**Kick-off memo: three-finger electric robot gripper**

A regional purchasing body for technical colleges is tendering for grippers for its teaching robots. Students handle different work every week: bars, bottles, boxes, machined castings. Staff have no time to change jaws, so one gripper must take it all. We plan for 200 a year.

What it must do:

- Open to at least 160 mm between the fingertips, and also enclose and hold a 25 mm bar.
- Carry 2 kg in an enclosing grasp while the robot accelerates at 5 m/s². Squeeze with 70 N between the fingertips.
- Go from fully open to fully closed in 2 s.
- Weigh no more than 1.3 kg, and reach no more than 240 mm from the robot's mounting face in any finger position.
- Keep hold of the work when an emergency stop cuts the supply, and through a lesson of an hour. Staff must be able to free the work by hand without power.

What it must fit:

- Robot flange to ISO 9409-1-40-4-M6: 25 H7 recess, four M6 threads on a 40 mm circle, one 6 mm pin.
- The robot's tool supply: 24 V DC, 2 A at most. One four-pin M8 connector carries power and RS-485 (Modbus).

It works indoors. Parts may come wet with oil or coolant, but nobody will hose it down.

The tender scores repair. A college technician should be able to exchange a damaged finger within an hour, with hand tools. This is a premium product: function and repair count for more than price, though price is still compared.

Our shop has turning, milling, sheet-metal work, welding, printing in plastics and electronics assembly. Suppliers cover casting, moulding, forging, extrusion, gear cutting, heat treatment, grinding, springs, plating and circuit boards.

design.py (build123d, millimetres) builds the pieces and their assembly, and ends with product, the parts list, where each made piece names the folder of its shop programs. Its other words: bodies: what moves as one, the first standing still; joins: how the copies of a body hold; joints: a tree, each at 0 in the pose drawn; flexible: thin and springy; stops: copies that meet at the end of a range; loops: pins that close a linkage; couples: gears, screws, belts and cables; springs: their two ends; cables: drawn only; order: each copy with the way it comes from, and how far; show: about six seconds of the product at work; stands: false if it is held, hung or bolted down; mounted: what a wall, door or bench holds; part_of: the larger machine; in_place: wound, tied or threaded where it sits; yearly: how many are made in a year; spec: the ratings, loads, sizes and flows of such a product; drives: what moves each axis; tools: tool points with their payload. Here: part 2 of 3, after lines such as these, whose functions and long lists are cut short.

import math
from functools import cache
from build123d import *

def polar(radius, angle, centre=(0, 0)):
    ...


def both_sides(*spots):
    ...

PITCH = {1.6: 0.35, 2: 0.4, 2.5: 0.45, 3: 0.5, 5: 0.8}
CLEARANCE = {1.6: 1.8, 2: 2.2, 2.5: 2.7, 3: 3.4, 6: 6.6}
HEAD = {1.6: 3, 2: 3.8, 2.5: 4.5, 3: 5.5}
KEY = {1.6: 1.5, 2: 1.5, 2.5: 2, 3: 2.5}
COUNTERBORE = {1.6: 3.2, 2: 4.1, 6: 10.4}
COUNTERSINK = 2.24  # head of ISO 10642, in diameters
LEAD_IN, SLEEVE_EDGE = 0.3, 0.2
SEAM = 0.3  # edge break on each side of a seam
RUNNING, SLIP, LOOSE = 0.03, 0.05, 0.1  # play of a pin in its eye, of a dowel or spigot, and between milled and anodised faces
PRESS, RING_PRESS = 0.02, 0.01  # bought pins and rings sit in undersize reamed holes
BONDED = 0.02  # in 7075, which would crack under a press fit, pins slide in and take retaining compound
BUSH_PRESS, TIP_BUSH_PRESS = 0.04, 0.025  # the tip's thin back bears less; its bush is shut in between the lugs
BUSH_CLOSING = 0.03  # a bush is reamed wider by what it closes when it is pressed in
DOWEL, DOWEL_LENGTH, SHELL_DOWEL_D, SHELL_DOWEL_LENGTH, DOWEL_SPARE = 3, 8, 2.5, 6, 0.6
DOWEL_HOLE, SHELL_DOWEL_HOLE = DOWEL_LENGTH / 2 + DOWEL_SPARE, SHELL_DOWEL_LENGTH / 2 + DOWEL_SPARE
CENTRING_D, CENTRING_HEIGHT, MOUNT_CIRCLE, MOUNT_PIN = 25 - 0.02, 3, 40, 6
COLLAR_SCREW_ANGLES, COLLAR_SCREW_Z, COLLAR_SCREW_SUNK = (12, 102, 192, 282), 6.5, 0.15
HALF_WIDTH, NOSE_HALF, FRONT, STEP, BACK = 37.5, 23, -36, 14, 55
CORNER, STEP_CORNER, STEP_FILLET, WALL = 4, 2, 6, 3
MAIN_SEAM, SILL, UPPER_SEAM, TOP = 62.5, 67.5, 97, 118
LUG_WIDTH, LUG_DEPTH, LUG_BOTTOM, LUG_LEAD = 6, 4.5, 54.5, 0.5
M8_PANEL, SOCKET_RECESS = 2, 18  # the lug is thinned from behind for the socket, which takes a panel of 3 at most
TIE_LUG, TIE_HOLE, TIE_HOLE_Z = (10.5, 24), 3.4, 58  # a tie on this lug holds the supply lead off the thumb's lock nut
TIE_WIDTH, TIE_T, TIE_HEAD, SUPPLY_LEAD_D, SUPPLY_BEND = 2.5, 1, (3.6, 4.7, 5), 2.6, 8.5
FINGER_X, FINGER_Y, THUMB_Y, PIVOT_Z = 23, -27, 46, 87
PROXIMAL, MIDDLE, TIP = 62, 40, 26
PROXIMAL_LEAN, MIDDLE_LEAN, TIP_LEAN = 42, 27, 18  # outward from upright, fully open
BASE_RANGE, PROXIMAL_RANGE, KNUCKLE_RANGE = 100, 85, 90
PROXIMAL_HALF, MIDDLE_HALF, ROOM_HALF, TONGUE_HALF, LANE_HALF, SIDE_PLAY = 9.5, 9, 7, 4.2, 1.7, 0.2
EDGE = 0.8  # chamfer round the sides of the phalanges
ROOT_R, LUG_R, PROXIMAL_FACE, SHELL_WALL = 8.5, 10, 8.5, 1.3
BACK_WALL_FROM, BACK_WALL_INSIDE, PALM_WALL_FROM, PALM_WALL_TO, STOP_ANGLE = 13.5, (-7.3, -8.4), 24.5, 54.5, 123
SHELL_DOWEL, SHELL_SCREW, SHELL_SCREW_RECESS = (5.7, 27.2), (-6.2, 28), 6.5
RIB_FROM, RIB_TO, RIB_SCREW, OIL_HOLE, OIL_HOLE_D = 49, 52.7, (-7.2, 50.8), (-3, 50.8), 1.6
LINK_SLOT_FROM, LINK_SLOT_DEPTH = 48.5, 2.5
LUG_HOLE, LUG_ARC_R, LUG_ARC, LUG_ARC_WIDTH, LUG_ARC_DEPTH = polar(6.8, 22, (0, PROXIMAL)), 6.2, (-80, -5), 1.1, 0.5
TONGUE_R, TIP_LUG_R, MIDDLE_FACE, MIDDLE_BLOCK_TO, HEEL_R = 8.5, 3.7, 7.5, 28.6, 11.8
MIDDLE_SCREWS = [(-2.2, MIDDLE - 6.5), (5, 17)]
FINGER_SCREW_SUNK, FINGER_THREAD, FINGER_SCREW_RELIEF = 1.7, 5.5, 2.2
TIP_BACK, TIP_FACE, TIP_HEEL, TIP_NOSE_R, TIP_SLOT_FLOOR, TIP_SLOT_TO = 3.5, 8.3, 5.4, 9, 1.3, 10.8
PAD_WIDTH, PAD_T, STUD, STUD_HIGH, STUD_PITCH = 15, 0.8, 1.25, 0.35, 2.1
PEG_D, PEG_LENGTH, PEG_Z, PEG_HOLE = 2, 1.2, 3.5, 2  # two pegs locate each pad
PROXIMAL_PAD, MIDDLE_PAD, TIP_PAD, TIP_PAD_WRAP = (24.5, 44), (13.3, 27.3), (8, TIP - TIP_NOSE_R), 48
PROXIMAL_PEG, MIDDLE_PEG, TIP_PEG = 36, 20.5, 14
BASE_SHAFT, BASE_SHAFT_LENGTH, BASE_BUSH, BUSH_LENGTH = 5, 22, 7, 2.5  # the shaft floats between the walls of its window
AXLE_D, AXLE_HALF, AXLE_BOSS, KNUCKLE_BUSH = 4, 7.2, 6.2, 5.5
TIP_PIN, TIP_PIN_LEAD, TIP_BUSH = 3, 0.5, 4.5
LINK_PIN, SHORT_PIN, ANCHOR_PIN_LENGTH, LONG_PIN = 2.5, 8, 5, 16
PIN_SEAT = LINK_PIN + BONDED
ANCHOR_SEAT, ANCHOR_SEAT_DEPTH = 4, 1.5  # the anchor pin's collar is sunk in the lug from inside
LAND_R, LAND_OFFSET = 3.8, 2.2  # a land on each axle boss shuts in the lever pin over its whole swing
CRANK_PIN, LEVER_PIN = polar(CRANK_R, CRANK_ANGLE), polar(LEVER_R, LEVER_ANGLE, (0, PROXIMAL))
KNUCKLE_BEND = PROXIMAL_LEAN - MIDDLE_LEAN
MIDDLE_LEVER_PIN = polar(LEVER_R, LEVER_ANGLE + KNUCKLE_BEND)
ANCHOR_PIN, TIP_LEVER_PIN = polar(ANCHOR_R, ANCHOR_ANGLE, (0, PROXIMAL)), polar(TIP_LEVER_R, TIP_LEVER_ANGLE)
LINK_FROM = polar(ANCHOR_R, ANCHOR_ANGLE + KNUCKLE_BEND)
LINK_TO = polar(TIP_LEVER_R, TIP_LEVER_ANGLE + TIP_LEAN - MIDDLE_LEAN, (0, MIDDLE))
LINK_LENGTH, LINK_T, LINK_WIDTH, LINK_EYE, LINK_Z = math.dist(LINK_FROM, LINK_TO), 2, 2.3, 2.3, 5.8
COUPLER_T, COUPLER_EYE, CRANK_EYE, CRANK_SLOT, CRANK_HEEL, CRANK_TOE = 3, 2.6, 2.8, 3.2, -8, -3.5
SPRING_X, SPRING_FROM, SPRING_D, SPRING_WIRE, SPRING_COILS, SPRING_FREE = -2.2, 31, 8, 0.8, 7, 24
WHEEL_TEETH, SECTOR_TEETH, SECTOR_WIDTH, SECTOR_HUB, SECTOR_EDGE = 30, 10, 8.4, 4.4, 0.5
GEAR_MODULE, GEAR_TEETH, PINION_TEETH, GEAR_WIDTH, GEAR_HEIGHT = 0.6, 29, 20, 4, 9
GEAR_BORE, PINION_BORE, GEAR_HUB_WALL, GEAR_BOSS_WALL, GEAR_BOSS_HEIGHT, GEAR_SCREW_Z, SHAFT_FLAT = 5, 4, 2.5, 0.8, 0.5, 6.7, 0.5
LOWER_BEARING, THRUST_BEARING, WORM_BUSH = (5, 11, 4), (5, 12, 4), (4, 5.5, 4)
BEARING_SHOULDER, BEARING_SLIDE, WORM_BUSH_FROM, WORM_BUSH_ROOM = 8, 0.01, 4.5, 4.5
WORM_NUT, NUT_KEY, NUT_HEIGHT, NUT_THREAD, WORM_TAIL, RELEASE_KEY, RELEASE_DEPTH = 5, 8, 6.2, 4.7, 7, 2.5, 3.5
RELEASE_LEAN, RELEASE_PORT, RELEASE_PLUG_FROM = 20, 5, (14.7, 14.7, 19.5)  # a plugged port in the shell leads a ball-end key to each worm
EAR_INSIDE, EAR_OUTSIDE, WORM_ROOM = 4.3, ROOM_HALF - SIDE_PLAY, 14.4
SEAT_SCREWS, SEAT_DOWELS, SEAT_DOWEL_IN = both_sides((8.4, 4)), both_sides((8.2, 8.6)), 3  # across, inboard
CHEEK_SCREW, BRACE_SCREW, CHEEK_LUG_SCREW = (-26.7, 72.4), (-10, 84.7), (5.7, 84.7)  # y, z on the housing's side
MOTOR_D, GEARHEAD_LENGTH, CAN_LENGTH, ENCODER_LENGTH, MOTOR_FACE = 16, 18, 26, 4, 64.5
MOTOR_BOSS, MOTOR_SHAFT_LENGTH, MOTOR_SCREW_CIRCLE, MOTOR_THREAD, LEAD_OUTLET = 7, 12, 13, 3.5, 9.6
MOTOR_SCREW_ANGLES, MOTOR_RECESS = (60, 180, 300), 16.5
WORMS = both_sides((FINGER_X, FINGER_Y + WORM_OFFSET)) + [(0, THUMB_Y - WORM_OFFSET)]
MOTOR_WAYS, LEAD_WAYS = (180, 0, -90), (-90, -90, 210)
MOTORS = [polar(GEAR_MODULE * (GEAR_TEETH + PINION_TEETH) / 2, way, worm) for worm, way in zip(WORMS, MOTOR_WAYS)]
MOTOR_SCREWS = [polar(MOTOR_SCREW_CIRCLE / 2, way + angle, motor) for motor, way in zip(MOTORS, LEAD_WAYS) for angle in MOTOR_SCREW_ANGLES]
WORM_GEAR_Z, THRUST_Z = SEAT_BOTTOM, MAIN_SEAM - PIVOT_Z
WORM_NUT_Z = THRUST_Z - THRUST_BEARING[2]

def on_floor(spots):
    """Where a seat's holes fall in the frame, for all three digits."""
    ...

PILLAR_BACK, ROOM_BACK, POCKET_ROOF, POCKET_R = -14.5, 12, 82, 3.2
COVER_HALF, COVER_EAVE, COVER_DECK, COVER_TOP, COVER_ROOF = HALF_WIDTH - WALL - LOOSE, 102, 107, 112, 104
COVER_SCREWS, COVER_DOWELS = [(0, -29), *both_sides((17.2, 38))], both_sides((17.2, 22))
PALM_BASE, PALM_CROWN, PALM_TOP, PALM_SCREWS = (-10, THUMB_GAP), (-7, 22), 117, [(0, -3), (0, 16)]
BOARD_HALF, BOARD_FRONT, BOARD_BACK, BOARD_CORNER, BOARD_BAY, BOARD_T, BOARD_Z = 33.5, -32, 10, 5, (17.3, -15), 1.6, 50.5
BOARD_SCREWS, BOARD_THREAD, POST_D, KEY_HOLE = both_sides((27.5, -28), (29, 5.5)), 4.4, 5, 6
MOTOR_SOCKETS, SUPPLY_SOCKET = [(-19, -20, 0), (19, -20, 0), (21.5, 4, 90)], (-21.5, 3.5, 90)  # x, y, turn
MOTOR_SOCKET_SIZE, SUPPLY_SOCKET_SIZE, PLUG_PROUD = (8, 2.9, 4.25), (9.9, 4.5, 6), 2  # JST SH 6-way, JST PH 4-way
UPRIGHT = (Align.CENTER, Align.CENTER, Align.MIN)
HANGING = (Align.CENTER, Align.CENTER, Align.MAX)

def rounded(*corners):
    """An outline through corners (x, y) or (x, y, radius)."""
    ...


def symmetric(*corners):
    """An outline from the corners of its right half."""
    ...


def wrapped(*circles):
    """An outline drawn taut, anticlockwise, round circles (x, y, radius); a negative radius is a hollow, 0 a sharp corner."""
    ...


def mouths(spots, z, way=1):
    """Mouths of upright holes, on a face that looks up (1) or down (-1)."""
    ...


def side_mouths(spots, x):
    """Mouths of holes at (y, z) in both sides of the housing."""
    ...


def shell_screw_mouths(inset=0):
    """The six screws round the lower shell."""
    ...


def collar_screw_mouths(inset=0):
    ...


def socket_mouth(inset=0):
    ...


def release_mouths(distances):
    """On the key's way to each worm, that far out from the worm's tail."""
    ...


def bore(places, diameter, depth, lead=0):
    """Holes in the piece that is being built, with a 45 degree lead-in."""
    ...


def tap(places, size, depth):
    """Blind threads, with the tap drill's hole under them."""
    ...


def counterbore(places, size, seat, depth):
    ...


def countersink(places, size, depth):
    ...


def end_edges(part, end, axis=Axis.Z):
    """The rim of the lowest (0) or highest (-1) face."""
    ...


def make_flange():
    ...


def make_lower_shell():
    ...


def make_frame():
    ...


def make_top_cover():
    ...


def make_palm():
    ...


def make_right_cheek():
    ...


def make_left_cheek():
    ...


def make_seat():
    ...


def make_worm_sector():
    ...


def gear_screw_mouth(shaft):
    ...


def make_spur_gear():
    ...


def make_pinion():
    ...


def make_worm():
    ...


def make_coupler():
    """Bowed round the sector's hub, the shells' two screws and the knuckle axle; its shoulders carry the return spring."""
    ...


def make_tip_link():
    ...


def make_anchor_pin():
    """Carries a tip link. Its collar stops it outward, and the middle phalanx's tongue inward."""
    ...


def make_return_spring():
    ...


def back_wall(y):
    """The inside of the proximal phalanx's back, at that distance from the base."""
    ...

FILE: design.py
@cache
def proximal_shell():
    """What the two halves of the proximal phalanx share; the seam lies on z = 0."""
    knuckle, palm_wall, far = (0, PROXIMAL), PROXIMAL_FACE - 1.5, LUG_R + 2
    screw_x, screw_y = SHELL_SCREW
    fork = [(-far, BACK_WALL_FROM), (-far, -far), (far, -far), (far, PALM_WALL_FROM), (3.2, PALM_WALL_FROM, 1.5), (3.2, 30, 1.5), (palm_wall, 30, 2.1)]
    mouth = [(palm_wall, PALM_WALL_TO), (far, PALM_WALL_TO), (far, PROXIMAL + far), polar(far + 2, STOP_ANGLE, knuckle), polar(LUG_R - SHELL_WALL - 1, STOP_ANGLE, knuckle)]
    with BuildPart() as shell:
        with BuildSketch():
            add(wrapped((0, 0, ROOT_R), (PROXIMAL_FACE + 8, PROXIMAL - 7.4, -8), (*knuckle, LUG_R)))
        extrude(amount=PROXIMAL_HALF)
        chamfer(end_edges(shell, -1), EDGE)
        chamfer(end_edges(shell, 0), SEAM / 2)
        with BuildSketch():  # lane of the coupler
            add(rounded(*fork, (palm_wall, PROXIMAL), (back_wall(PROXIMAL), PROXIMAL), (back_wall(BACK_WALL_FROM), BACK_WALL_FROM)))
        extrude(amount=LANE_HALF, mode=Mode.SUBTRACT)
        with BuildSketch():  # fork, and the spring's room under the rib
            add(rounded(*fork, (palm_wall, RIB_FROM, 2.1), (back_wall(RIB_FROM), RIB_FROM, 2.1), (back_wall(screw_y + 2), screw_y + 2, 2.1), (screw_x + 2.1, screw_y + 2, 1.4),
                        (screw_x + 2.1, screw_y - 2, 1.4), (back_wall(screw_y - 2), screw_y - 2, 2.1), (back_wall(BACK_WALL_FROM), BACK_WALL_FROM)))
            add(rounded((back_wall(RIB_TO), RIB_TO, 2.1), (palm_wall, RIB_TO, 1.6), *mouth, (back_wall(PROXIMAL), PROXIMAL)))  # knuckle; the back ends as the open stop
            with Locations(knuckle):
                Circle(LUG_R - SHELL_WALL)
        extrude(amount=ROOM_HALF, mode=Mode.SUBTRACT)
        slot = ROOM_HALF - TONGUE_HALF - SIDE_PLAY
        with BuildSketch(Plane.XY.offset(TONGUE_HALF + SIDE_PLAY)):  # axle boss with its land
            add(wrapped((*knuckle, AXLE_BOSS / 2), (-LAND_OFFSET, PROXIMAL, LAND_R)))
        extrude(amount=slot)
        with BuildSketch(Plane.YZ.offset(PROXIMAL_FACE)):  # the links' slots run on down the palm side
            SlotCenterPoint((RIB_TO + 1, ROOM_HALF - slot / 2), (LINK_SLOT_FROM + slot / 2, ROOM_HALF - slot / 2), slot)
        extrude(amount=-LINK_SLOT_DEPTH, mode=Mode.SUBTRACT)
        with BuildSketch(Plane.XY.offset(PROXIMAL_HALF)):
            with Locations(knuckle):
                SlotArc(Edge.make_three_point_arc(*[polar(LUG_ARC_R, angle) for angle in (LUG_ARC[0], sum(LUG_ARC) / 2, LUG_ARC[1])]), LUG_ARC_WIDTH)
        extrude(amount=-LUG_ARC_DEPTH, mode=Mode.SUBTRACT)
        bore(mouths([(0, 0)], ROOM_HALF, -1), BASE_BUSH, BUSH_LENGTH, LEAD_IN)
        bore(mouths([knuckle], TONGUE_HALF + SIDE_PLAY, -1), AXLE_D, AXLE_HALF - TONGUE_HALF - SIDE_PLAY, LEAD_IN)
        countersink(mouths([knuckle], PROXIMAL_HALF), 2.5, PROXIMAL_HALF - AXLE_HALF)
        bore(mouths([ANCHOR_PIN, LUG_HOLE], PROXIMAL_HALF), PIN_SEAT, PROXIMAL_HALF - ROOM_HALF, LEAD_IN)
        bore(mouths([ANCHOR_PIN], ROOM_HALF, -1), ANCHOR_SEAT, ANCHOR_SEAT_DEPTH)
        bore(mouths([OIL_HOLE], PROXIMAL_HALF), OIL_HOLE_D, PROXIMAL_HALF, LEAD_IN)
        bore([Plane(origin=(PROXIMAL_FACE, PROXIMAL_PEG, PEG_Z), z_dir=(1, 0, 0))], PEG_D, PEG_HOLE)
    return shell.part


def make_proximal_right():
    with BuildPart() as shell:
        add(proximal_shell())
        with BuildSketch(Plane.XY.offset(PROXIMAL_HALF)):
            with Locations(SHELL_SCREW):
                SlotOverall(SHELL_SCREW_RECESS, COUNTERBORE[1.6], rotation=90)
        extrude(amount=-FINGER_SCREW_SUNK, mode=Mode.SUBTRACT)
        bore(mouths([SHELL_SCREW], PROXIMAL_HALF), CLEARANCE[1.6], PROXIMAL_HALF)
        tap(mouths([RIB_SCREW], LANE_HALF, -1), 1.6, FINGER_THREAD - LANE_HALF)
        bore(mouths([SHELL_DOWEL], 0, -1), SHELL_DOWEL_D + SLIP, SHELL_DOWEL_HOLE, LEAD_IN)
    return shell.part


def make_proximal_left():
    with BuildPart() as shell:
        add(proximal_shell())
        mirror(about=Plane.XY, mode=Mode.REPLACE)
        bore(mouths([SHELL_SCREW], -LANE_HALF), 1.6, PROXIMAL_HALF)
        bore(mouths([SHELL_SCREW], -PROXIMAL_HALF, -1), FINGER_SCREW_RELIEF, PROXIMAL_HALF - FINGER_THREAD)
        counterbore(mouths([RIB_SCREW], -PROXIMAL_HALF, -1), 1.6, FINGER_SCREW_SUNK, PROXIMAL_HALF)
        bore(mouths([SHELL_DOWEL], 0), SHELL_DOWEL_D + BONDED, SHELL_DOWEL_HOLE, LEAD_IN)
    return shell.part


@cache
def middle_shell():
    """What the two halves of the middle phalanx share; the seam lies on z = 0."""
    stop, closed = STOP_ANGLE + KNUCKLE_BEND, KNUCKLE_BEND + KNUCKLE_RANGE
    # The lower edge, from throat to chin, lands flat on the proximal phalanx as the closed stop
    chin = (MIDDLE_FACE, (PROXIMAL_FACE - MIDDLE_FACE * math.cos(math.radians(closed))) / math.sin(math.radians(closed)))
    throat, relief = (polar(along, closed - 90, polar(PROXIMAL_FACE - back, closed)) for along, back in ((7.45, 1.6), (5.6, 0.5)))
    with BuildPart() as shell:
        with BuildSketch():
            add(wrapped((0, 0, TONGUE_R), (*throat, -1.6), (*chin, 0), (MIDDLE_FACE - 1.2, MIDDLE_BLOCK_TO - 0.6, 1.2), (4.6, MIDDLE - 6.4, -2.5),
                        (0, MIDDLE, TIP_LUG_R), (*polar(HEEL_R, stop), 0), (*polar(TONGUE_R + 0.1, stop), 0)))
        extrude(amount=MIDDLE_HALF)
        chamfer([edge for edge in end_edges(shell, -1) if edge.center().Y > chin[1]], EDGE)
        chamfer([edge for edge in end_edges(shell, 0) if edge.center().Y > chin[1]], SEAM / 2)
        bore(mouths([polar(1.6, stop + 90, polar(TONGUE_R, stop))], MIDDLE_HALF), 3.2, MIDDLE_HALF)  # relief at the open stop
        bore(mouths([(0, 0)], MIDDLE_HALF), 2 * LUG_R + 1, MIDDLE_HALF - TONGUE_HALF)
        bore(mouths([relief], MIDDLE_HALF), 4, MIDDLE_HALF - TONGUE_HALF)  # relief at the closed stop
        with BuildSketch():  # way of the links
            add(rounded((-7.3, 8.4, 1.6), (0.2, 8.4, 1.6), (2.5, 17, 5), (5.9, 25.2, 5), (7.2, MIDDLE - 9), (7.2, MIDDLE + 5), (-6, MIDDLE + 5),
                        (-6, MIDDLE - 4), (-0.1, MIDDLE - 4, 1.5), (-0.1, MIDDLE - 8.6, 1.5), (-3.8, MIDDLE - 10, 1.6)))
        extrude(amount=ROOM_HALF, mode=Mode.SUBTRACT)
        with BuildSketch():  # fork for the coupler
            Polygon((-LUG_R, 0), (-LUG_R, -LUG_R), (LUG_R, -LUG_R), polar(LUG_R, 14), (0, 0), align=None)
        extrude(amount=LANE_HALF, mode=Mode.SUBTRACT)
        bore(mouths([(0, 0)], TONGUE_HALF), KNUCKLE_BUSH, TONGUE_HALF, LEAD_IN)
        bore(mouths([MIDDLE_LEVER_PIN], LANE_HALF, -1), PIN_SEAT, TONGUE_HALF, LEAD_IN)
        bore(mouths([(0, MIDDLE)], MIDDLE_HALF), TIP_PIN + BONDED, MIDDLE_HALF, TIP_PIN_LEAD)
        bore([Plane(origin=(MIDDLE_FACE, MIDDLE_PEG, PEG_Z), z_dir=(1, 0, 0))], PEG_D, PEG_HOLE)
    return shell.part


def make_middle_right():
    with BuildPart() as shell:
        add(middle_shell())
        counterbore(mouths(MIDDLE_SCREWS, MIDDLE_HALF), 1.6, FINGER_SCREW_SUNK, MIDDLE_HALF)
    return shell.part


def make_middle_left():
    with BuildPart() as shell:
        add(middle_shell())
        mirror(about=Plane.XY, mode=Mode.REPLACE)
        bore(mouths(MIDDLE_SCREWS, 0), 1.6, MIDDLE_HALF)
        bore(mouths(MIDDLE_SCREWS, -MIDDLE_HALF, -1), FINGER_SCREW_RELIEF, MIDDLE_HALF - FINGER_THREAD)
    return shell.part


def make_tip():
    tongue, slot = ROOM_HALF - SIDE_PLAY, ROOM_HALF - TONGUE_HALF - SIDE_PLAY
    with BuildPart() as tip:
        with BuildSketch():
            add(wrapped((0, 0, TIP_BACK), (4.9, 2.2, -1.6), (TIP_FACE - 1.2, TIP_HEEL + 0.7, 1.2), (TIP_FACE - TIP_NOSE_R, TIP - TIP_NOSE_R, TIP_NOSE_R), (1.5 - TIP_BACK, TIP - 1.5, 1.5)))
        extrude(amount=MIDDLE_HALF, both=True)
        chamfer(end_edges(tip, 0) + end_edges(tip, -1), EDGE)
        with BuildSketch(Plane.XY.offset(tongue), Plane.XY.offset(-MIDDLE_HALF)):  # room for the middle phalanx's lugs
            Circle(TIP_LUG_R + 0.25)
            Polygon((-5, 3.4), (-5, -4), (5, -4), (5, 3.4), align=None)
        extrude(amount=MIDDLE_HALF - tongue, mode=Mode.SUBTRACT)
        with BuildSketch(Plane.YZ.offset(TIP_SLOT_FLOOR)):  # slots for the links
            with Locations((0, ROOM_HALF - slot / 2), (0, slot / 2 - ROOM_HALF)):
                SlotOverall(2 * TIP_SLOT_TO, slot)
        extrude(amount=TIP_FACE, mode=Mode.SUBTRACT)
        for way in (1, -1):
            bore(mouths([(0, 0)], way * tongue, way), TIP_BUSH, tongue, LEAD_IN)
            bore(mouths([TIP_LEVER_PIN], way * MIDDLE_HALF, way), PIN_SEAT, MIDDLE_HALF, LEAD_IN)
            bore([Plane(origin=(TIP_FACE, TIP_PEG, way * PEG_Z), z_dir=(1, 0, 0))], PEG_D, PEG_HOLE)
    return tip.part


def pad(span, peg, wrap=0):
    """A studded pad with its back on x = 0, over that span of its phalanx and so many degrees round the tip's nose."""
    start, end = span
    nose, nose_r = (-TIP_NOSE_R, end), TIP_NOSE_R + PAD_T
    length = end - start + math.radians(wrap) * nose_r
    rows, columns = int(2 * length / STUD_PITCH) - 1, int(2 * PAD_WIDTH / STUD_PITCH) - 1
    studs = []
    for row in range(rows):
        along = start + length / 2 + (row - (rows - 1) / 2) * STUD_PITCH / 2
        turn = math.degrees(max(along - end, 0) / nose_r)
        x, y = polar(nose_r - 0.05, turn, (nose[0], min(along, end)))
        studs += [Plane(origin=(x, y, (column - (columns - 1) / 2) * STUD_PITCH / 2), x_dir=(0, 0, 1), z_dir=(*polar(1, turn), 0)) for column in range(row % 2, columns, 2)]
    with BuildPart() as stud:
        with BuildSketch():
            Rectangle(STUD, STUD, rotation=45)
        extrude(amount=STUD_HIGH + 0.05, taper=35)
    with BuildPart() as rubber:
        with BuildSketch():
            Polygon((0, start), (PAD_T, start), (PAD_T, end), (0, end), align=None)
            if wrap:
                with BuildLine():
                    inner, outer = CenterArc(nose, TIP_NOSE_R, 0, wrap), CenterArc(nose, nose_r, 0, wrap)
                    Line(inner @ 0, outer @ 0)
                    Line(inner @ 1, outer @ 1)
                make_face()
        extrude(amount=PAD_WIDTH / 2, both=True)
        with Locations(*studs):
            add(stud.part)
        with BuildSketch(Plane.YZ):
            with Locations((peg, PEG_Z), (peg, -PEG_Z)):
                Circle(PEG_D / 2)
        extrude(amount=-PEG_LENGTH)
    return rubber.part


def make_proximal_pad():
    return pad(PROXIMAL_PAD, PROXIMAL_PEG)


def make_middle_pad():
    return pad(MIDDLE_PAD, MIDDLE_PEG)


def make_tip_pad():
    return pad(TIP_PAD, TIP_PEG, TIP_PAD_WRAP)


def sleeve(inside, outside, length):
    """A tube along z, centred on the origin, with its outer edges broken."""
    with BuildPart() as tube:
        Cylinder(outside / 2, length)
        chamfer(tube.edges().filter_by(GeomType.CIRCLE), SLEEVE_EDGE)
        Cylinder(inside / 2, length, mode=Mode.SUBTRACT)
    return tube.part


BASE_BUSH_SIZE = (BASE_SHAFT + RUNNING + BUSH_CLOSING, BASE_BUSH + BUSH_PRESS, BUSH_LENGTH)
KNUCKLE_BUSH_SIZE = (AXLE_D + BUSH_CLOSING, KNUCKLE_BUSH + BUSH_PRESS, BUSH_LENGTH)
TIP_BUSH_SIZE = (TIP_PIN + RUNNING + BUSH_CLOSING, TIP_BUSH + TIP_BUSH_PRESS, 2 * (ROOM_HALF - SIDE_PLAY))
AXLE_SIZE = (2.5, AXLE_D - RUNNING, 2 * AXLE_HALF)


def make_base_bush():
    return sleeve(*BASE_BUSH_SIZE)


def make_knuckle_bush():
    return sleeve(*KNUCKLE_BUSH_SIZE)


def make_tip_bush():
    return sleeve(*TIP_BUSH_SIZE)


def make_knuckle_axle():
    return sleeve(*AXLE_SIZE)


def board_outline():
    bay_half, bay_front = BOARD_BAY
    return symmetric((BOARD_HALF, BOARD_FRONT, BOARD_CORNER), (BOARD_HALF, BOARD_BACK, BOARD_CORNER), (bay_half, BOARD_BACK, 1), (bay_half, bay_front, BOARD_CORNER))


def make_controller():
    with BuildPart() as board:
        with BuildSketch():
            add(board_outline())
        extrude(amount=BOARD_T)
        bore(mouths(BOARD_SCREWS, BOARD_T), CLEARANCE[2], BOARD_T)
        bore(mouths(WORMS[:2], BOARD_T), KEY_HOLE, BOARD_T)  # the slanting key passes here to the fingers' worms
    return board.part


# Bought pieces


def make_gearhead():
    with BuildPart() as head:
        Cylinder(MOTOR_D / 2, GEARHEAD_LENGTH, align=HANGING)
        chamfer(head.edges().filter_by(GeomType.CIRCLE), 0.3)
        Cylinder(MOTOR_BOSS / 2 - 0.01, 1.5, align=UPRIGHT)
        bore(mouths([(0, 0)], 1.5), PINION_BORE + 0.1, 7.5)
        bore(mouths([polar(MOTOR_SCREW_CIRCLE / 2, angle) for angle in MOTOR_SCREW_ANGLES], 0), 2, MOTOR_THREAD)
    return head.part


def make_motor():
    with BuildPart() as motor:
        with Locations((0, 0, -GEARHEAD_LENGTH)):
            Cylinder(MOTOR_D / 2, CAN_LENGTH, align=HANGING)
        chamfer(motor.edges().filter_by(GeomType.CIRCLE), 0.3)
    return motor.part


def make_encoder():
    with BuildPart() as encoder:
        with BuildSketch(Plane.XY.offset(-GEARHEAD_LENGTH - CAN_LENGTH)):
            Circle(MOTOR_D / 2 - 0.2)
            with Locations((LEAD_OUTLET - 1, 0)):  # outlet of the lead
                RectangleRounded(5, 4, 1)
        extrude(amount=-ENCODER_LENGTH)
    return encoder.part


def make_motor_shaft():
    with BuildPart() as shaft:
        with Locations((0, 0, MOTOR_SHAFT_LENGTH)):
            Cylinder(PINION_BORE / 2 - 0.005, MOTOR_SHAFT_LENGTH + 6, align=HANGING)
        chamfer(end_edges(shaft, -1), LEAD_IN)
        with Locations((PINION_BORE - SHAFT_FLAT, 0, MOTOR_SHAFT_LENGTH)):
            Box(PINION_BORE, PINION_BORE, 8, align=HANGING, mode=Mode.SUBTRACT)
    return shaft.part


def make_ring(inside, outside, width, start=0):
    with BuildPart() as ring:
        with BuildSketch(Plane.XY.offset(start)):
            Circle(outside / 2)
            Circle(inside / 2, mode=Mode.SUBTRACT)
        extrude(amount=width)
    return ring.part


def make_thrust_race():
    """Housing washer, cage and balls of the thrust bearing."""
    inside, outside, width = THRUST_BEARING
    with BuildPart() as race:
        add(make_ring(inside + 0.2, outside, 1, width - 1))
        add(make_ring(inside + 0.4, outside - 0.4, 0.5, width / 2 - 0.25))
        with Locations((0, 0, width / 2 + 0.02)), PolarLocations((inside + outside) / 4, 8):
            Sphere(width / 2 - 0.98)
    return race.part


def make_worm_bush():
    inside, outside, length = WORM_BUSH
    with BuildPart() as bush:
        Cylinder(outside / 2, length, align=UPRIGHT)
        chamfer(bush.edges().filter_by(GeomType.CIRCLE), 0.5, 0.5 * math.tan(math.radians(20)), reference=bush.faces().filter_by(GeomType.CYLINDER)[0])
        Cylinder(inside / 2, 3 * length, mode=Mode.SUBTRACT)
        chamfer(bush.edges().filter_by(GeomType.CIRCLE).filter_by(lambda edge: abs(edge.radius - inside / 2) < 0.01), 0.1 * (outside - inside))
        with Locations((0, -outside / 2, 0)):  # the joint, which lies away from the load
            Box(0.1 + 0.008 * outside, outside, 3 * length, mode=Mode.SUBTRACT)
    return bush.part


def make_lock_nut():
    with BuildPart() as nut:
        with BuildSketch():
            RegularPolygon(NUT_KEY / 2, 6, major_radius=False)
        extrude(amount=NUT_THREAD)
        Cylinder(NUT_KEY / 2 - 0.3, NUT_HEIGHT, align=UPRIGHT)
        chamfer(end_edges(nut, -1), 0.5)
        bore(mouths([(0, 0)], NUT_HEIGHT), WORM_NUT, NUT_HEIGHT)
    return nut.part


def make_pin(diameter, length):
    with BuildPart() as pin:
        Cylinder(diameter / 2, length, align=UPRIGHT)
        chamfer(pin.edges().filter_by(GeomType.CIRCLE), diameter / 10)
    return pin.part


def key_socket(top, key, depth):
    """The hexagon socket of the screw that is being built."""
    with BuildSketch(Plane.XY.offset(top), mode=Mode.PRIVATE) as socket:
        RegularPolygon(key / 2, 6, major_radius=False)
    extrude(socket.sketch, amount=-depth, mode=Mode.SUBTRACT)


def make_cap_screw(size, length):
    with BuildPart() as screw:
        Cylinder(HEAD[size] / 2, size, align=UPRIGHT)
        Cylinder(size / 2, length, align=HANGING)
        chamfer(end_edges(screw, 0) + end_edges(screw, -1), size / 10)
        key_socket(size, KEY[size], 0.55 * size)
    return screw.part


def make_countersunk_screw(size, length):
    with BuildPart() as screw:
        Cone(size / 2, COUNTERSINK * size / 2, (COUNTERSINK - 1) * size / 2, align=HANGING)
        Cylinder(size / 2, length, align=HANGING)
        chamfer(end_edges(screw, 0), size / 10)
        key_socket(0, 0.62 * size, 0.44 * size)
    return screw.part


def make_set_screw(size, length):
    with BuildPart() as screw:
        Cylinder(size / 2, length, align=HANGING)
        chamfer(end_edges(screw, 0), 0.12 * size)
        key_socket(0, size / 2, 0.4 * length)
    return screw.part


def make_socket(length, width, height):
    with BuildPart() as socket:
        Box(length, width, height, align=UPRIGHT)
        with Locations((0, 0, 1)):
            Box(length - 1, width - 1, height, align=UPRIGHT, mode=Mode.SUBTRACT)
        with Locations((0, width / 2, 1)):  # keyway
            Box(length / 3, 1, height, align=UPRIGHT, mode=Mode.SUBTRACT)
    return socket.part


def make_plug(length, width, height):
    with BuildPart() as plug:
        with Locations((0, 0, 1)):
            Box(length - 1 + PRESS, width - 1 + PRESS, height - 1, align=UPRIGHT)
        with Locations((0, width / 2 - 0.5, 1)):  # key
            Box(length / 3, 1, height - 1, align=UPRIGHT)
        with Locations((0, 0, height)):
            Box(length - 0.4, width, PLUG_PROUD, align=UPRIGHT)
    return plug.part


M8_CONTACTS = both_sides((1.237, 1.237), (1.237, -1.237))
M8_THREAD, M8_MATE, M8_FACE, M8_TAIL, M8_CUP, M8_NUT = 10, 8, 8, 7, 3, 2.5


def make_m8_shell():
    with BuildPart() as shell:
        add(make_ring(M8_MATE, M8_THREAD, M8_TAIL + M8_FACE, -M8_TAIL))
        add(make_ring(M8_MATE, 13, 2, -2))
        chamfer(end_edges(shell, -1), 0.4)
    return shell.part


def make_m8_insert():
    with BuildPart() as insert:
        with Locations((0, 0, -M8_TAIL)):
            Cylinder(M8_MATE / 2 - 0.03, M8_TAIL + 1, align=UPRIGHT)
            Cylinder(2.7, M8_TAIL + M8_FACE - 0.5, align=UPRIGHT)
        with Locations((0, 2.7, M8_FACE)):  # keyway of coding A
            Box(0.9, 0.7, 14, mode=Mode.SUBTRACT)
        bore(mouths(M8_CONTACTS, M8_FACE), 1.46, M8_TAIL + M8_FACE)
    return insert.part


def make_m8_contacts():
    with BuildPart() as contacts:
        with Locations(*mouths(M8_CONTACTS, -M8_TAIL - M8_CUP)):
            Cylinder(0.7, M8_CUP + M8_TAIL + M8_FACE - 0.8, align=UPRIGHT)
        bore(mouths(M8_CONTACTS, M8_FACE - 0.8), 1.04, 7)
        bore(mouths(M8_CONTACTS, -M8_TAIL - M8_CUP, -1), 1.04, M8_CUP - 0.8)  # solder cups
    return contacts.part


def make_m8_nut():
    with BuildPart() as nut:
        with BuildSketch(Plane.XY.offset(M8_PANEL)):
            RegularPolygon(6, 6, major_radius=False)
            Circle(M8_THREAD / 2 + 0.04, mode=Mode.SUBTRACT)
        extrude(amount=M8_NUT)
    return nut.part


def make_cable_tie():
    """Closed through its lug and round the lead under it; the origin is the middle of the lug's end."""
    half, top = LUG_DEPTH / 2, TIE_HOLE_Z - LUG_BOTTOM - math.sqrt(TIE_HOLE ** 2 - TIE_WIDTH ** 2) / 2
    bundle = [(half, LUG_LEAD, 0), (half, top, 0), (-half, top, 0), (-half, LUG_LEAD, 0), (0, -SUPPLY_LEAD_D / 2, SUPPLY_LEAD_D / 2)]
    with BuildPart() as tie:
        with BuildSketch(Plane.XZ):
            add(wrapped(*[(x, z, radius + TIE_T) for x, z, radius in bundle]))
            add(wrapped(*bundle), mode=Mode.SUBTRACT)
        extrude(amount=TIE_WIDTH / 2, both=True)
        with Locations((half + (TIE_T + TIE_HEAD[0]) / 2, 0, top / 2)):
            Box(*TIE_HEAD)
    return tie.part


STAND = Pos(0, 0, CENTRING_HEIGHT)  # the gripper stands on its centring spigot

# Places of the three digits: right finger, left finger, thumb
ROOTS = [Pos(FINGER_X, FINGER_Y, PIVOT_Z), Pos(-FINGER_X, FINGER_Y, PIVOT_Z), Pos(0, THUMB_Y, PIVOT_Z) * Rot(0, 0, 180)]
SEATS = [root * Location(Plane.YZ) for root in ROOTS]
PROXIMALS = [seat * Rot(0, 0, PROXIMAL_LEAN) for seat in SEATS]
MIDDLES = [proximal * Pos(0, PROXIMAL) * Rot(0, 0, -KNUCKLE_BEND) for proximal in PROXIMALS]
TIPS = [middle * Pos(0, MIDDLE) * Rot(0, 0, TIP_LEAN - MIDDLE_LEAN) for middle in MIDDLES]
LINK_ANGLE = math.degrees(math.atan2(LINK_TO[1] - LINK_FROM[1], LINK_TO[0] - LINK_FROM[0]))
LINKS = [middle * Pos(*LINK_FROM) * Rot(0, 0, LINK_ANGLE) for middle in MIDDLES]
WORM_TURNS = (-90, -90, 90)
WORM_PLACES = [Pos(*worm, PIVOT_Z) * Rot(0, 0, turn) for worm, turn in zip(WORMS, WORM_TURNS)]
MOTOR_PLACES = [Pos(*motor, MOTOR_FACE) * Rot(0, 0, way) for motor, way in zip(MOTORS, LEAD_WAYS)]
# Each pinion is turned on by so many teeth until its set screw looks toward its digit's window; the quarter teeth bring the fingers' into mesh
PINION_TURNS = [way + teeth * 360 / PINION_TEETH for way, teeth in zip(MOTOR_WAYS, (8.25, -8.25, 10))]
SHAFT_PLACES = [Pos(*motor, MOTOR_FACE) * Rot(0, 0, turn) for motor, turn in zip(MOTORS, PINION_TURNS)]
GEAR_PLACES = [place * Pos(0, 0, WORM_GEAR_Z) for place in WORM_PLACES]
PINION_PLACES = [place * Pos(0, 0, SILL - MOTOR_FACE) for place in SHAFT_PLACES]
M8_PLACE, TIE_PLACE = Location(socket_mouth(WALL + SLIP + M8_PANEL)), Pos(*TIE_LUG, LUG_BOTTOM)
BOARD_PLACE = Pos(0, 0, BOARD_Z) * Rot(0, 180, 0)
*MOTOR_SOCKET_PLACES, SUPPLY_SOCKET_PLACE = [BOARD_PLACE * Pos(x, y, BOARD_T) * Rot(0, 0, turn) for x, y, turn in (*MOTOR_SOCKETS, SUPPLY_SOCKET)]
RELEASE_PLUGS = release_mouths([start + RELEASE_PORT for start in RELEASE_PLUG_FROM])


def at(places, *spots):
    """Each of these spots on each of these places."""
    return [place * (Location(spot) if isinstance(spot, Plane) else Pos(*spot)) for place in places for spot in spots]


def copies(piece, places):
    return [STAND * Location(place) * piece for place in places]


FINGER_SCREW_PLACES = [*at(PROXIMALS, (*SHELL_SCREW, PROXIMAL_HALF - FINGER_SCREW_SUNK)), *at(MIDDLES, *mouths(MIDDLE_SCREWS, MIDDLE_HALF - FINGER_SCREW_SUNK)),
                       *at(PROXIMALS, *mouths([RIB_SCREW], FINGER_SCREW_SUNK - PROXIMAL_HALF, -1))]


if __name__ == "__main__":
    ear_bush, fork_bush, knuckle_bush = EAR_INSIDE + BUSH_LENGTH / 2, ROOM_HALF + BUSH_LENGTH / 2, LANE_HALF + BUSH_LENGTH / 2
    assembly = Compound(children=[
        STAND * make_frame(),  # Frame-1
        STAND * make_lower_shell(),  # Lower shell-1
        STAND * make_flange(),  # Flange-1
        STAND * make_top_cover(),  # Top cover-1
        STAND * make_palm(),  # Palm-1
        STAND * make_right_cheek(),  # Right cheek-1
        STAND * make_left_cheek(),  # Left cheek-1
        *copies(make_seat(), SEATS),  # Seat
        *copies(make_worm(), WORM_PLACES),  # Worm
        *copies(make_spur_gear(), GEAR_PLACES),  # Spur gear
        *copies(make_pinion(), PINION_PLACES),  # Pinion
        *copies(make_set_screw(2.5, 3), at(GEAR_PLACES, gear_screw_mouth(GEAR_BORE)) + at(PINION_PLACES, gear_screw_mouth(PINION_BORE))),  # Set screw
        *copies(make_ring(LOWER_BEARING[0], 6.9, LOWER_BEARING[2]), at(GEAR_PLACES, (0, 0, -LOWER_BEARING[2]))),  # Lower bearing inner ring
        *copies(make_ring(7.2, *LOWER_BEARING[1:]), at(GEAR_PLACES, (0, 0, -LOWER_BEARING[2]))),  # Lower bearing outer ring
        *copies(make_worm_bush(), at(WORM_PLACES, (0, 0, WORM_BUSH_FROM))),  # Worm bush
        *copies(make_ring(THRUST_BEARING[0], THRUST_BEARING[1] - 0.2, 1), at(WORM_PLACES, (0, 0, WORM_NUT_Z))),  # Thrust washer
        *copies(make_thrust_race(), at(WORM_PLACES, (0, 0, WORM_NUT_Z))),  # Thrust race
        *copies(make_lock_nut(), at(WORM_PLACES, *mouths([(0, 0)], WORM_NUT_Z, -1))),  # Lock nut
        *copies(make_gearhead(), MOTOR_PLACES),  # Gearhead
        *copies(make_motor(), MOTOR_PLACES),  # Motor
        *copies(make_encoder(), MOTOR_PLACES),  # Encoder
        *copies(make_motor_shaft(), SHAFT_PLACES),  # Motor shaft
        *copies(make_worm_sector(), SEATS),  # Worm sector
        *copies(make_pin(BASE_SHAFT, BASE_SHAFT_LENGTH), at(SEATS, (0, 0, -BASE_SHAFT_LENGTH / 2))),  # Base shaft
        *copies(make_pin(LINK_PIN, SHORT_PIN), at(PROXIMALS, (*CRANK_PIN, -SHORT_PIN / 2)) + at(PROXIMALS, (*LEVER_PIN, -SHORT_PIN / 2))),  # Crank pin
        *copies(make_base_bush(), at(SEATS, (0, 0, ear_bush), (0, 0, -ear_bush)) + at(SEATS, (0, 0, fork_bush), (0, 0, -fork_bush))),  # Base bush
        *copies(make_proximal_right(), PROXIMALS),  # Proximal right
        *copies(make_proximal_left(), PROXIMALS),  # Proximal left
        *copies(make_proximal_pad(), at(PROXIMALS, (PROXIMAL_FACE, 0, 0))),  # Proximal pad
        *copies(make_coupler(), at(PROXIMALS, (0, 0, -COUPLER_T / 2))),  # Coupler
        *copies(make_return_spring(), at(PROXIMALS, Plane(origin=(SPRING_X, SPRING_FROM, 0), z_dir=(0, 1, 0)))),  # Return spring
        *copies(make_knuckle_axle(), MIDDLES),  # Knuckle axle
        *copies(make_countersunk_screw(2.5, 8), at(MIDDLES, *mouths([(0, 0)], PROXIMAL_HALF), *mouths([(0, 0)], -PROXIMAL_HALF, -1))),  # Axle screw
        *copies(make_anchor_pin(), at(PROXIMALS, *mouths([ANCHOR_PIN], TONGUE_HALF + SIDE_PLAY), *mouths([ANCHOR_PIN], -TONGUE_HALF - SIDE_PLAY, -1))),  # Anchor pin
        *copies(make_middle_right(), MIDDLES),  # Middle right
        *copies(make_middle_left(), MIDDLES),  # Middle left
        *copies(make_middle_pad(), at(MIDDLES, (MIDDLE_FACE, 0, 0))),  # Middle pad
        *copies(make_knuckle_bush(), at(MIDDLES, (0, 0, knuckle_bush), (0, 0, -knuckle_bush))),  # Knuckle bush
        *copies(make_cap_screw(1.6, 12), FINGER_SCREW_PLACES),  # Finger screw
        *copies(make_tip_link(), at(LINKS, (0, 0, LINK_Z - LINK_T / 2), (0, 0, -LINK_Z - LINK_T / 2))),  # Tip link
        *copies(make_tip(), TIPS),  # Tip
        *copies(make_tip_pad(), at(TIPS, (TIP_FACE, 0, 0))),  # Tip pad
        *copies(make_tip_bush(), TIPS),  # Tip bush
        *copies(make_pin(TIP_PIN, 2 * MIDDLE_HALF), at(TIPS, (0, 0, -MIDDLE_HALF))),  # Tip pin
        *copies(make_pin(LINK_PIN, LONG_PIN), at(TIPS, (*TIP_LEVER_PIN, -LONG_PIN / 2))),  # Link pin
        *copies(make_pin(SHELL_DOWEL_D, SHELL_DOWEL_LENGTH), at(PROXIMALS, (*SHELL_DOWEL, -SHELL_DOWEL_LENGTH / 2))),  # Finger dowel
        *copies(make_pin(DOWEL, DOWEL_LENGTH), mouths(on_floor(SEAT_DOWELS), SILL - SEAT_DOWEL_IN) + mouths(COVER_DOWELS, UPPER_SEAM - DOWEL_LENGTH / 2)),  # Dowel
        *copies(make_cap_screw(3, 12), mouths(on_floor(SEAT_SCREWS), MAIN_SEAM, -1)),  # Screw M3
        *copies(make_countersunk_screw(2.5, 8), collar_screw_mouths(COLLAR_SCREW_SUNK)),  # Collar screw
        *copies(make_set_screw(RELEASE_PORT, RELEASE_PORT), RELEASE_PLUGS),  # Release plug

        *copies(make_countersunk_screw(2, 6), mouths(MOTOR_SCREWS, SILL)),  # Motor screw
        *copies(make_cap_screw(2, 5), shell_screw_mouths(2) + side_mouths([CHEEK_SCREW, BRACE_SCREW, CHEEK_LUG_SCREW], HALF_WIDTH - 2)),  # Housing screw
        *copies(make_cap_screw(2.5, 20), mouths(COVER_SCREWS, POCKET_ROOF, -1)),  # Cover screw
        *copies(make_cap_screw(2.5, 8), mouths(PALM_SCREWS, COVER_ROOF, -1)),  # Palm screw
        STAND * BOARD_PLACE * make_controller(),  # Controller-1
        *copies(make_cap_screw(2, 5), mouths(BOARD_SCREWS, BOARD_Z - BOARD_T, -1)),  # Board screw
        *copies(make_socket(*MOTOR_SOCKET_SIZE), MOTOR_SOCKET_PLACES),  # Motor socket
        *copies(make_plug(*MOTOR_SOCKET_SIZE), MOTOR_SOCKET_PLACES),  # Motor plug
        STAND * SUPPLY_SOCKET_PLACE * make_socket(*SUPPLY_SOCKET_SIZE),  # Supply socket-1
        STAND * SUPPLY_SOCKET_PLACE * make_plug(*SUPPLY_SOCKET_SIZE),  # Supply plug-1
        STAND * M8_PLACE * make_m8_shell(),  # M8 shell-1
        STAND * M8_PLACE * make_m8_insert(),  # M8 insert-1
        STAND * M8_PLACE * make_m8_contacts(),  # M8 contacts-1
        STAND * M8_PLACE * make_m8_nut(),  # M8 nut-1
        STAND * TIE_PLACE * make_cable_tie(),  # Cable tie-1
    ])

DIGITS = ("right finger", "left finger", "thumb")
FINISH = "black anodised"
MOTOR = "planetary gear motor 16 mm, 24 V, 400 rpm, 0.12 N m, 0.6 A peak, encoder"
M8 = "circular connector M8 A, 4 pins, panel, rear mount, 30 V, 3 A"
BALL_BEARING, THRUST = "sealed ball bearing MR115-2RS, 5 x 11 x 4", "thrust ball bearing F5-12M, 5 x 12 x 4"
SPUR_EFFICIENCY, WORM_EFFICIENCY, MOTOR_RATED, MOTOR_PEAK, MOTOR_RPM = 0.97, 0.41, 0.12, 0.25, 400
RATIO = WHEEL_TEETH * GEAR_TEETH / PINION_TEETH
TORQUE_GAIN = RATIO * SPUR_EFFICIENCY * WORM_EFFICIENCY
PAYLOAD, PINCH_FORCE, SHARES = 2, 70, (1 / 2, 1 / 2, 1)  # kg in a wrapping grasp; newtons; the thumb opposes both fingers
PINCH, WRAP = 44, {"base": 97, "knuckle": 60}


def made(name, material, finish, **more):
    return {name: {"folder": name.lower().replace(" ", "_"), "material": material, "finish": finish, **more}}


def own(digit, name, each=1, skip=0):
    """The copies of that piece in one digit."""
    return [f"{name}-{skip + digit * each + k + 1}" for k in range(each)]


def every(name, first, last):
    return [f"{name}-{k}" for k in range(first, last + 1)]


def point(place, *spot):
    return list((STAND * place * Pos(*spot)).position)


def way(place, *direction):
    return list((place * Pos(*direction)).position - place.position)


def put(names, direction=None, travel=None):
    return {"put": names, **({"from": list(direction), "travel": travel} if direction else {})}


def digit_bodies(k, name):
    return {
        f"{name} rotor": [*own(k, "Motor shaft"), *own(k, "Pinion"), *own(k, "Set screw", skip=3)],
        f"{name} worm": [copy for piece in ("Worm", "Spur gear", "Set screw", "Lower bearing inner ring", "Thrust washer", "Lock nut") for copy in own(k, piece)],
        f"{name} crank": [*own(k, "Worm sector"), *own(k, "Crank pin")],
        f"{name} proximal": [*own(k, "Proximal right"), *own(k, "Proximal left"), *own(k, "Proximal pad"), *own(k, "Base bush", 2, 6), *own(k, "Knuckle axle"), *own(k, "Axle screw", 2),
                             *own(k, "Anchor pin", 2), *own(k, "Finger dowel"), *own(k, "Finger screw"), *own(k, "Finger screw", skip=9), *own(k, "Return spring")],
        f"{name} coupler": own(k, "Coupler"),
        f"{name} middle": [*own(k, "Middle right"), *own(k, "Middle left"), *own(k, "Middle pad"), *own(k, "Knuckle bush", 2), *own(k, "Crank pin", skip=3), *own(k, "Finger screw", 2, 3), *own(k, "Tip pin")],
        f"{name} right link": own(k, "Tip link", 2)[:1],
        f"{name} left link": own(k, "Tip link", 2)[1:],
        f"{name} tip": [*own(k, "Tip"), *own(k, "Tip pad"), *own(k, "Tip bush"), *own(k, "Link pin")],
    }


def digit_joints(k, name):
    closing, proximal = way(SEATS[k], 0, 0, -1), PROXIMALS[k]

    def hinge(joint, on, moves, where, axis=closing, **more):
        return {"name": f"{name} {joint}", "type": "hinge", "on": on and f"{name} {on}" or "frame", "moves": f"{name} {moves}", "at": where, "axis": axis, **more}

    return [
        # The crank homes at 0, flat on its seat. The thumb meets the palm near 69 degrees and a finger the cover at 85; the crank then curls the knuckle.
        hinge("base", None, "crank", point(SEATS[k], 0, 0), range=[0, BASE_RANGE]),
        hinge("give", "crank", "proximal", point(SEATS[k], 0, 0)),
        hinge("knuckle", "proximal", "middle", point(MIDDLES[k], 0, 0), range=[0, KNUCKLE_RANGE], after={f"{name} base": 60}, holds_by="load"),
        hinge("tip joint", "middle", "tip", point(TIPS[k], 0, 0)),
        hinge("coupler pin", "crank", "coupler", point(proximal, *CRANK_PIN)),
        hinge("right link pin", "proximal", "right link", point(proximal, *ANCHOR_PIN, LINK_Z)),
        hinge("left link pin", "proximal", "left link", point(proximal, *ANCHOR_PIN, -LINK_Z)),
        hinge("worm", None, "worm", point(WORM_PLACES[k], 0, 0), [0, 0, 1]),
        hinge("rotor", None, "rotor", point(MOTOR_PLACES[k], 0, 0), [0, 0, 1]),
    ]


def digit_loops(k, name):
    axis = way(SEATS[k], 0, 0, 1)
    return [{"between": [f"{name} coupler", f"{name} middle"], "at": point(PROXIMALS[k], *LEVER_PIN), "axis": axis},
            {"between": [f"{name} right link", f"{name} tip"], "at": point(TIPS[k], *TIP_LEVER_PIN, LINK_Z), "axis": axis},
            {"between": [f"{name} left link", f"{name} tip"], "at": point(TIPS[k], *TIP_LEVER_PIN, -LINK_Z), "axis": axis}]


def digit_joins(k):
    one = lambda name, skip=0: own(k, name, skip=skip)[0]
    proximal, middle = (one("Proximal right"), one("Proximal left")), (one("Middle right"), one("Middle left"))
    # The bearing's outer ring also takes retaining compound; its inner ring is a close sliding fit, kept in place by its balls.
    pressed = [(one("Crank pin"), one("Worm sector")), *[(bush, one("Seat")) for bush in own(k, "Base bush", 2) + own(k, "Worm bush")], *zip(own(k, "Base bush", 2, 6), proximal),
               *zip(own(k, "Knuckle bush", 2), middle), (one("Tip bush"), one("Tip")), (one("Lower bearing outer ring"), "Frame-1"),
               (one("Lower bearing inner ring"), one("Worm")), (one("Motor plug"), one("Motor socket"))]
    glued = [*zip(own(k, "Anchor pin", 2), proximal), (one("Finger dowel"), proximal[1]), *[(pin, half) for pin in (one("Crank pin", 3), one("Tip pin")) for half in middle], (one("Link pin"), one("Tip")),
             *[(one("Proximal pad"), half) for half in proximal], *[(one("Middle pad"), half) for half in middle], (one("Tip pad"), one("Tip"))]
    return [[*pair, "press"] for pair in pressed] + [[*pair, "glue"] for pair in glued] + [[one("Motor socket"), "Controller-1", "solder"]]


def digit_steps(k, name):
    one = lambda piece, skip=0: own(k, piece, skip=skip)
    right, left, down = way(SEATS[k], 0, 0, 1), way(SEATS[k], 0, 0, -1), (0, 0, -1)

    def with_inserts(group, half, inserts):
        return {"group": f"{name} {group}", "steps": [put(one(half)), *[put([copy], side, 12) for copy, side in inserts]]}

    knuckle, fork, ear, anchor, axle = own(k, "Knuckle bush", 2), own(k, "Base bush", 2, 6), own(k, "Base bush", 2), own(k, "Anchor pin", 2), own(k, "Axle screw", 2)
    return [
        {"group": f"{name} tip", "steps": [put(one("Tip")), put(one("Tip bush"), right, 20), put(own(k, "Tip link", 2), way(TIPS[k], 1, -1, 0), 15), put(one("Link pin"), right, 20)]},
        {"group": f"{name} coupler", "steps": [put(one("Coupler")), {"put": one("Return spring"), "path": [way(PROXIMALS[k], *move, 0) for move in ((0, 1.5), (-1.6, 3), (0, 28))]}]},
        with_inserts("middle right", "Middle right", [(knuckle[0], right)]),
        with_inserts("proximal right", "Proximal right", [(fork[0], left), (anchor[0], left)]),
        with_inserts("proximal left", "Proximal left", [(fork[1], right), (anchor[1], right), (one("Finger dowel")[0], right)]),
        {"group": f"{name} phalanges", "steps": [
            put(one("Middle left")), put([knuckle[1]], left, 12), put(one("Crank pin", 3), right, 15), put([f"@{name} coupler"], right, 20), put([f"@{name} middle right"], right, 20),
            put(own(k, "Finger screw", 2, 3), right, 20), put([f"@{name} tip"], way(LINKS[k], 1, 0, 0), 55), put(one("Tip pin"), right, 22), put(one("Knuckle axle"), right, 20),
            put(one("Worm sector"), way(PROXIMALS[k], 1, 0, 0), 25), put(one("Crank pin"), right, 15),
            # A fork holds the spring at its fitted length while the shells close over it
            put([f"@{name} proximal left"], left, 20), put([f"@{name} proximal right"], right, 20), put([axle[0], *one("Finger screw")], right, 20), put([axle[1], *one("Finger screw", 9)], left, 20),
            put(one("Proximal pad"), way(PROXIMALS[k], 1, 0, 0), 8), put(one("Middle pad"), way(MIDDLES[k], 1, 0, 0), 8), put(one("Tip pad"), way(TIPS[k], 1, 0, 0), 8)]},
        {"group": f"{name} worm", "steps": [put(one("Worm")), put(one("Spur gear"), down, 30), put(one("Set screw"), way(WORM_PLACES[k], 1, 0, 0), 10)]},
        {"group": name, "steps": [
            put(one("Seat")), put([ear[0]], right, 12), put([ear[1]], left, 12), put(one("Worm bush"), down, 35), put([f"@{name} worm"], down, 40),
            put([f"@{name} phalanges"], way(SEATS[k], -1, 0, 0), 40), put(one("Base shaft"), right, 25)]},
    ]


def motor_steps(k):
    return [put([*own(k, "Gearhead"), *own(k, "Motor"), *own(k, "Encoder"), *own(k, "Motor shaft")], (0, 0, -1), 25), put(own(k, "Motor screw", 3), (0, 0, 1), 40),
            put(own(k, "Pinion"), (0, 0, 1), 35), put(own(k, "Set screw", skip=3), way(SHAFT_PLACES[k], 1, 0, 0), 8),
            put([*own(k, "Lower bearing outer ring"), *own(k, "Lower bearing inner ring")], (0, 0, 1), 40)]


def screw_steps(first, places):
    return [put([f"Housing screw-{first + k}"], place.z_dir, 12) for k, place in enumerate(places)]


def plug_mouth(place, size):
    """Where a lead goes up into its plug."""
    return ["frame", point(place, 0, 0, size[2] + PLUG_PROUD), [0, 0, 1]]


def motor_lead(k):
    outlet = ["frame", point(MOTOR_PLACES[k], LEAD_OUTLET, 0, -GEARHEAD_LENGTH - CAN_LENGTH), [0, 0, 1]]
    return {"d": 1.8, "finish": "grey plastic", "through": [outlet, plug_mouth(MOTOR_SOCKET_PLACES[k], MOTOR_SOCKET_SIZE)]}


def supply_lead():
    """From the socket's cups to its tie beside the thumb's worm, down, and in a loop up to the board."""
    cups, tie = Vector(point(M8_PLACE, 0, 0, -M8_TAIL - M8_CUP)), Vector(point(TIE_PLACE, 0, 0, -SUPPLY_LEAD_D / 2))
    plug = Vector(plug_mouth(SUPPLY_SOCKET_PLACE, SUPPLY_SOCKET_SIZE)[1])
    forward, down, slant = Vector(0, -1, 0), Vector(0, 0, -1), (tie - cups).normalized()
    loop = Vector(tie.X, tie.Y - SUPPLY_BEND, plug.Z)
    route = [(cups, forward), ((cups + tie) / 2, 2 * slant.dot(forward) * slant - forward), (tie, forward), (tie + SUPPLY_BEND * (forward + down), down),
             (loop, down), ((loop + plug + (plug - loop).length * down) / 2, (plug - loop).normalized()), (plug, -down)]
    return {"d": SUPPLY_LEAD_D, "finish": "black plastic", "through": [["frame", list(spot), list(heading)] for spot, heading in route]}


product = {
    "name": "Three-finger electric adaptive gripper",
    "yearly": 200,
    "pieces": {
        **{name: piece for part in ("Frame", "Lower shell", "Flange", "Top cover", "Palm", "Right cheek", "Left cheek") for name, piece in made(part, "aluminium 6061-T6", FINISH).items()},
        **{name: piece for part in ("Seat", "Proximal right", "Proximal left", "Middle right", "Middle left", "Tip") for name, piece in made(part, "aluminium 7075-T6", FINISH).items()},
        **{name: piece for part in ("Proximal pad", "Middle pad", "Tip pad") for name, piece in made(part, "rubber NBR", "#464644 rubber").items()},
        **{name: piece for part in ("Base bush", "Knuckle bush", "Tip bush") for name, piece in made(part, "phosphor bronze", "bronze").items()},
        **{name: piece for part in ("Spur gear", "Pinion", "Tip link", "Knuckle axle") for name, piece in made(part, "alloy steel 42CrMo4", "blackened steel").items()},
        **made("Coupler", "wear steel 450 HB", "blackened steel"),  # sheet that is sold hardened; its eyes are drilled and reamed with carbide
        **made("Worm sector", "phosphor bronze", "#24221f blackened bronze"),
        **made("Worm", "case-hardening steel 16MnCr5", "steel"),
        **made("Return spring", "spring steel", "steel"),
        **made("Controller", "FR4", "green plastic"),
        **made("Anchor pin", "alloy steel 42CrMo4", "blackened steel"),
        "Gearhead": {"bought": MOTOR, "material": "steel", "finish": "steel", "grams": 24,
                     "threads": [{"male": False, "d": 2, "pitch": PITCH[2], "from": [*polar(MOTOR_SCREW_CIRCLE / 2, angle), 0], "to": [*polar(MOTOR_SCREW_CIRCLE / 2, angle), -MOTOR_THREAD]} for angle in MOTOR_SCREW_ANGLES]},
        "Motor": {"bought": MOTOR, "material": "steel", "finish": "zinc steel", "grams": 27},
        "Encoder": {"bought": MOTOR, "material": "PBT", "finish": "black plastic", "grams": 2},
        "Motor shaft": {"bought": MOTOR, "material": "steel", "finish": "steel", "grams": 2},
        "Lower bearing inner ring": {"bought": BALL_BEARING, "material": "bearing steel 100Cr6", "finish": "steel", "grams": 0.5},
        "Lower bearing outer ring": {"bought": BALL_BEARING, "material": "bearing steel 100Cr6", "finish": "steel", "grams": 1},
        "Thrust washer": {"bought": THRUST, "material": "bearing steel 100Cr6", "finish": "steel", "grams": 0.7},
        "Thrust race": {"bought": THRUST, "material": "bearing steel 100Cr6", "finish": "steel", "grams": 1.2},
        "Worm bush": {"bought": "wrapped composite bush 4 x 5.5 x 4", "material": "mild steel strip with sintered bronze and PTFE lining", "finish": "tin-plated steel", "grams": 0.34},
        **{name: {"bought": f"hardened dowel pin {d} m6 x {length}, steel", "material": "hardened steel, 60 HRC", "finish": "blackened steel", "grams": round(d * d * length / 162, 2)}
           for name, d, length in (("Base shaft", BASE_SHAFT, BASE_SHAFT_LENGTH), ("Crank pin", LINK_PIN, SHORT_PIN),
                                   ("Tip pin", TIP_PIN, 2 * MIDDLE_HALF), ("Link pin", LINK_PIN, LONG_PIN), ("Finger dowel", SHELL_DOWEL_D, SHELL_DOWEL_LENGTH), ("Dowel", DOWEL, DOWEL_LENGTH))},
        **{name: {"bought": size, "finish": "blackened steel"} for name, size in (
            ("Set screw", "ISO4026 M2.5x3"), ("Axle screw", "ISO10642 M2.5x8"), ("Finger screw", "ISO4762 M1.6x12"), ("Screw M3", "ISO4762 M3x12"), ("Motor screw", "ISO10642 M2x6"),
            ("Housing screw", "ISO4762 M2x5"), ("Cover screw", "ISO4762 M2.5x20"), ("Palm screw", "ISO4762 M2.5x8"), ("Board screw", "ISO4762 M2x5"),
            ("Collar screw", "ISO10642 M2.5x8"), ("Release plug", "ISO4026 M5x5"))},
        "Lock nut": {"bought": "ISO7040 M5"},
        "Motor socket": {"bought": "JST SH header BM06B-SRSS-TB, 6 pins, 1 A", "material": "pa66", "finish": "white plastic", "grams": 0.1},
        "Motor plug": {"bought": "JST SH plug SHR-06V-S, 6 pins, 1 A", "material": "pa66", "finish": "white plastic", "grams": 0.1},
        "Supply socket": {"bought": "JST PH header B4B-PH-K, 4 pins, 2 A", "material": "pa66", "finish": "white plastic", "grams": 0.3},
        "Supply plug": {"bought": "JST PH plug PHR-4, 4 pins, 2 A", "material": "pa66", "finish": "white plastic", "grams": 0.3},
        "M8 shell": {"bought": M8, "material": "brass, nickel plated", "finish": "nickel", "grams": 4.5, "threads": [{"male": True, "d": 10, "pitch": 0.75, "from": [0, 0, 0], "to": [0, 0, 8]}]},
        "M8 insert": {"bought": M8, "material": "pa66", "finish": "black plastic", "grams": 0.7},
        "M8 contacts": {"bought": M8, "material": "brass, gold plated", "finish": "gold", "grams": 0.6},
        "M8 nut": {"bought": M8, "material": "brass, nickel plated", "finish": "nickel", "grams": 1, "threads": [{"male": False, "d": 10, "pitch": 0.75, "from": [0, 0, M8_PANEL], "to": [0, 0, M8_PANEL + M8_NUT]}]},
        "Cable tie": {"bought": "cable tie 2.5 x 100, nylon, 80 N", "material": "pa66", "finish": "natural white nylon", "grams": 0.3, "flexible": True},
    },
    "bodies": {"frame": ["Frame-1"], **{body: members for k, name in enumerate(DIGITS) for body, members in digit_bodies(k, name).items()}},
    "joins": [*[join for k in range(3) for join in digit_joins(k)], *[[dowel, "Frame-1", "press"] for dowel in every("Dowel", 1, 8)],
              ["Supply socket-1", "Controller-1", "solder"], ["Supply plug-1", "Supply socket-1", "press"], ["Cable tie-1", "Frame-1", "tie"],
              ["M8 insert-1", "M8 shell-1", "glue"]],  # the insert comes potted in its shell
    "joints": [joint for k, name in enumerate(DIGITS) for joint in digit_joints(k, name)],
    "loops": [loop for k, name in enumerate(DIGITS) for loop in digit_loops(k, name)],
    "stops": [*[{"joint": f"{name} knuckle", "at": end, "between": own(k, "Middle right") + own(k, "Proximal right")} for k, name in enumerate(DIGITS) for end in (0, KNUCKLE_RANGE)],
              *[{"joint": f"{name} base", "at": 0, "between": own(k, "Worm sector") + own(k, "Seat")} for k, name in enumerate(DIGITS)]],
    "couples": [couple for k, name in enumerate(DIGITS) for couple in (
        {"follows": f"{name} worm", "drive": f"{name} base", "ratio": WHEEL_TEETH, "between": own(k, "Worm") + own(k, "Worm sector")},
        {"follows": f"{name} rotor", "drive": f"{name} worm", "ratio": -GEAR_TEETH / PINION_TEETH, "between": own(k, "Pinion") + own(k, "Spur gear")})],
    "springs": [{"copy": own(k, "Return spring")[0], "from": [f"{name} coupler", point(PROXIMALS[k], SPRING_X, SPRING_FROM)], "to": [f"{name} proximal", point(PROXIMALS[k], SPRING_X, RIB_FROM)]} for k, name in enumerate(DIGITS)],
    "drives": [{"joint": f"{name} base", "by": own(k, "Motor") + own(k, "Motor shaft"), "rated": round(MOTOR_RATED * TORQUE_GAIN, 1),
                "peak": round(MOTOR_PEAK * TORQUE_GAIN, 1), "speed": 6 * MOTOR_RPM / RATIO} for k, name in enumerate(DIGITS)],
    "tools": [{"on": f"Tip-{k + 1}", "at": point(TIPS[k], TIP_FACE, TIP_PEG), "payload_kg": PAYLOAD * share / 2} for k, share in enumerate(SHARES)],
    # 24 V, 1.9 A peak, from the robot's tool supply: M8 socket, four-core lead (24 V, 0 V, RS-485 A and B), J1, 2 A fuse and reverse diode.
    # 3.3 V, 0.1 A, from the controller's step-down converter: processor, bus transceiver and encoders.
    # Each motor (0.6 A peak) has its own 3.6 A bridge; one six-core lead to J2, J3 or J4 carries its two wires and the four of its encoder.
    # Fingers and thumb have separate current limits. On opening the fingers go first, which takes the load off the thumb's worm.
    # The bridges switch off once the work is gripped, and the robot's stop circuit cuts the tool supply; the worms hold, so there are no brakes.
    # A capacitor then keeps processor and encoders alive until the motors stand and their counts are stored, so a stop needs no homing.
    "cables": [*[motor_lead(k) for k in range(3)], supply_lead()],
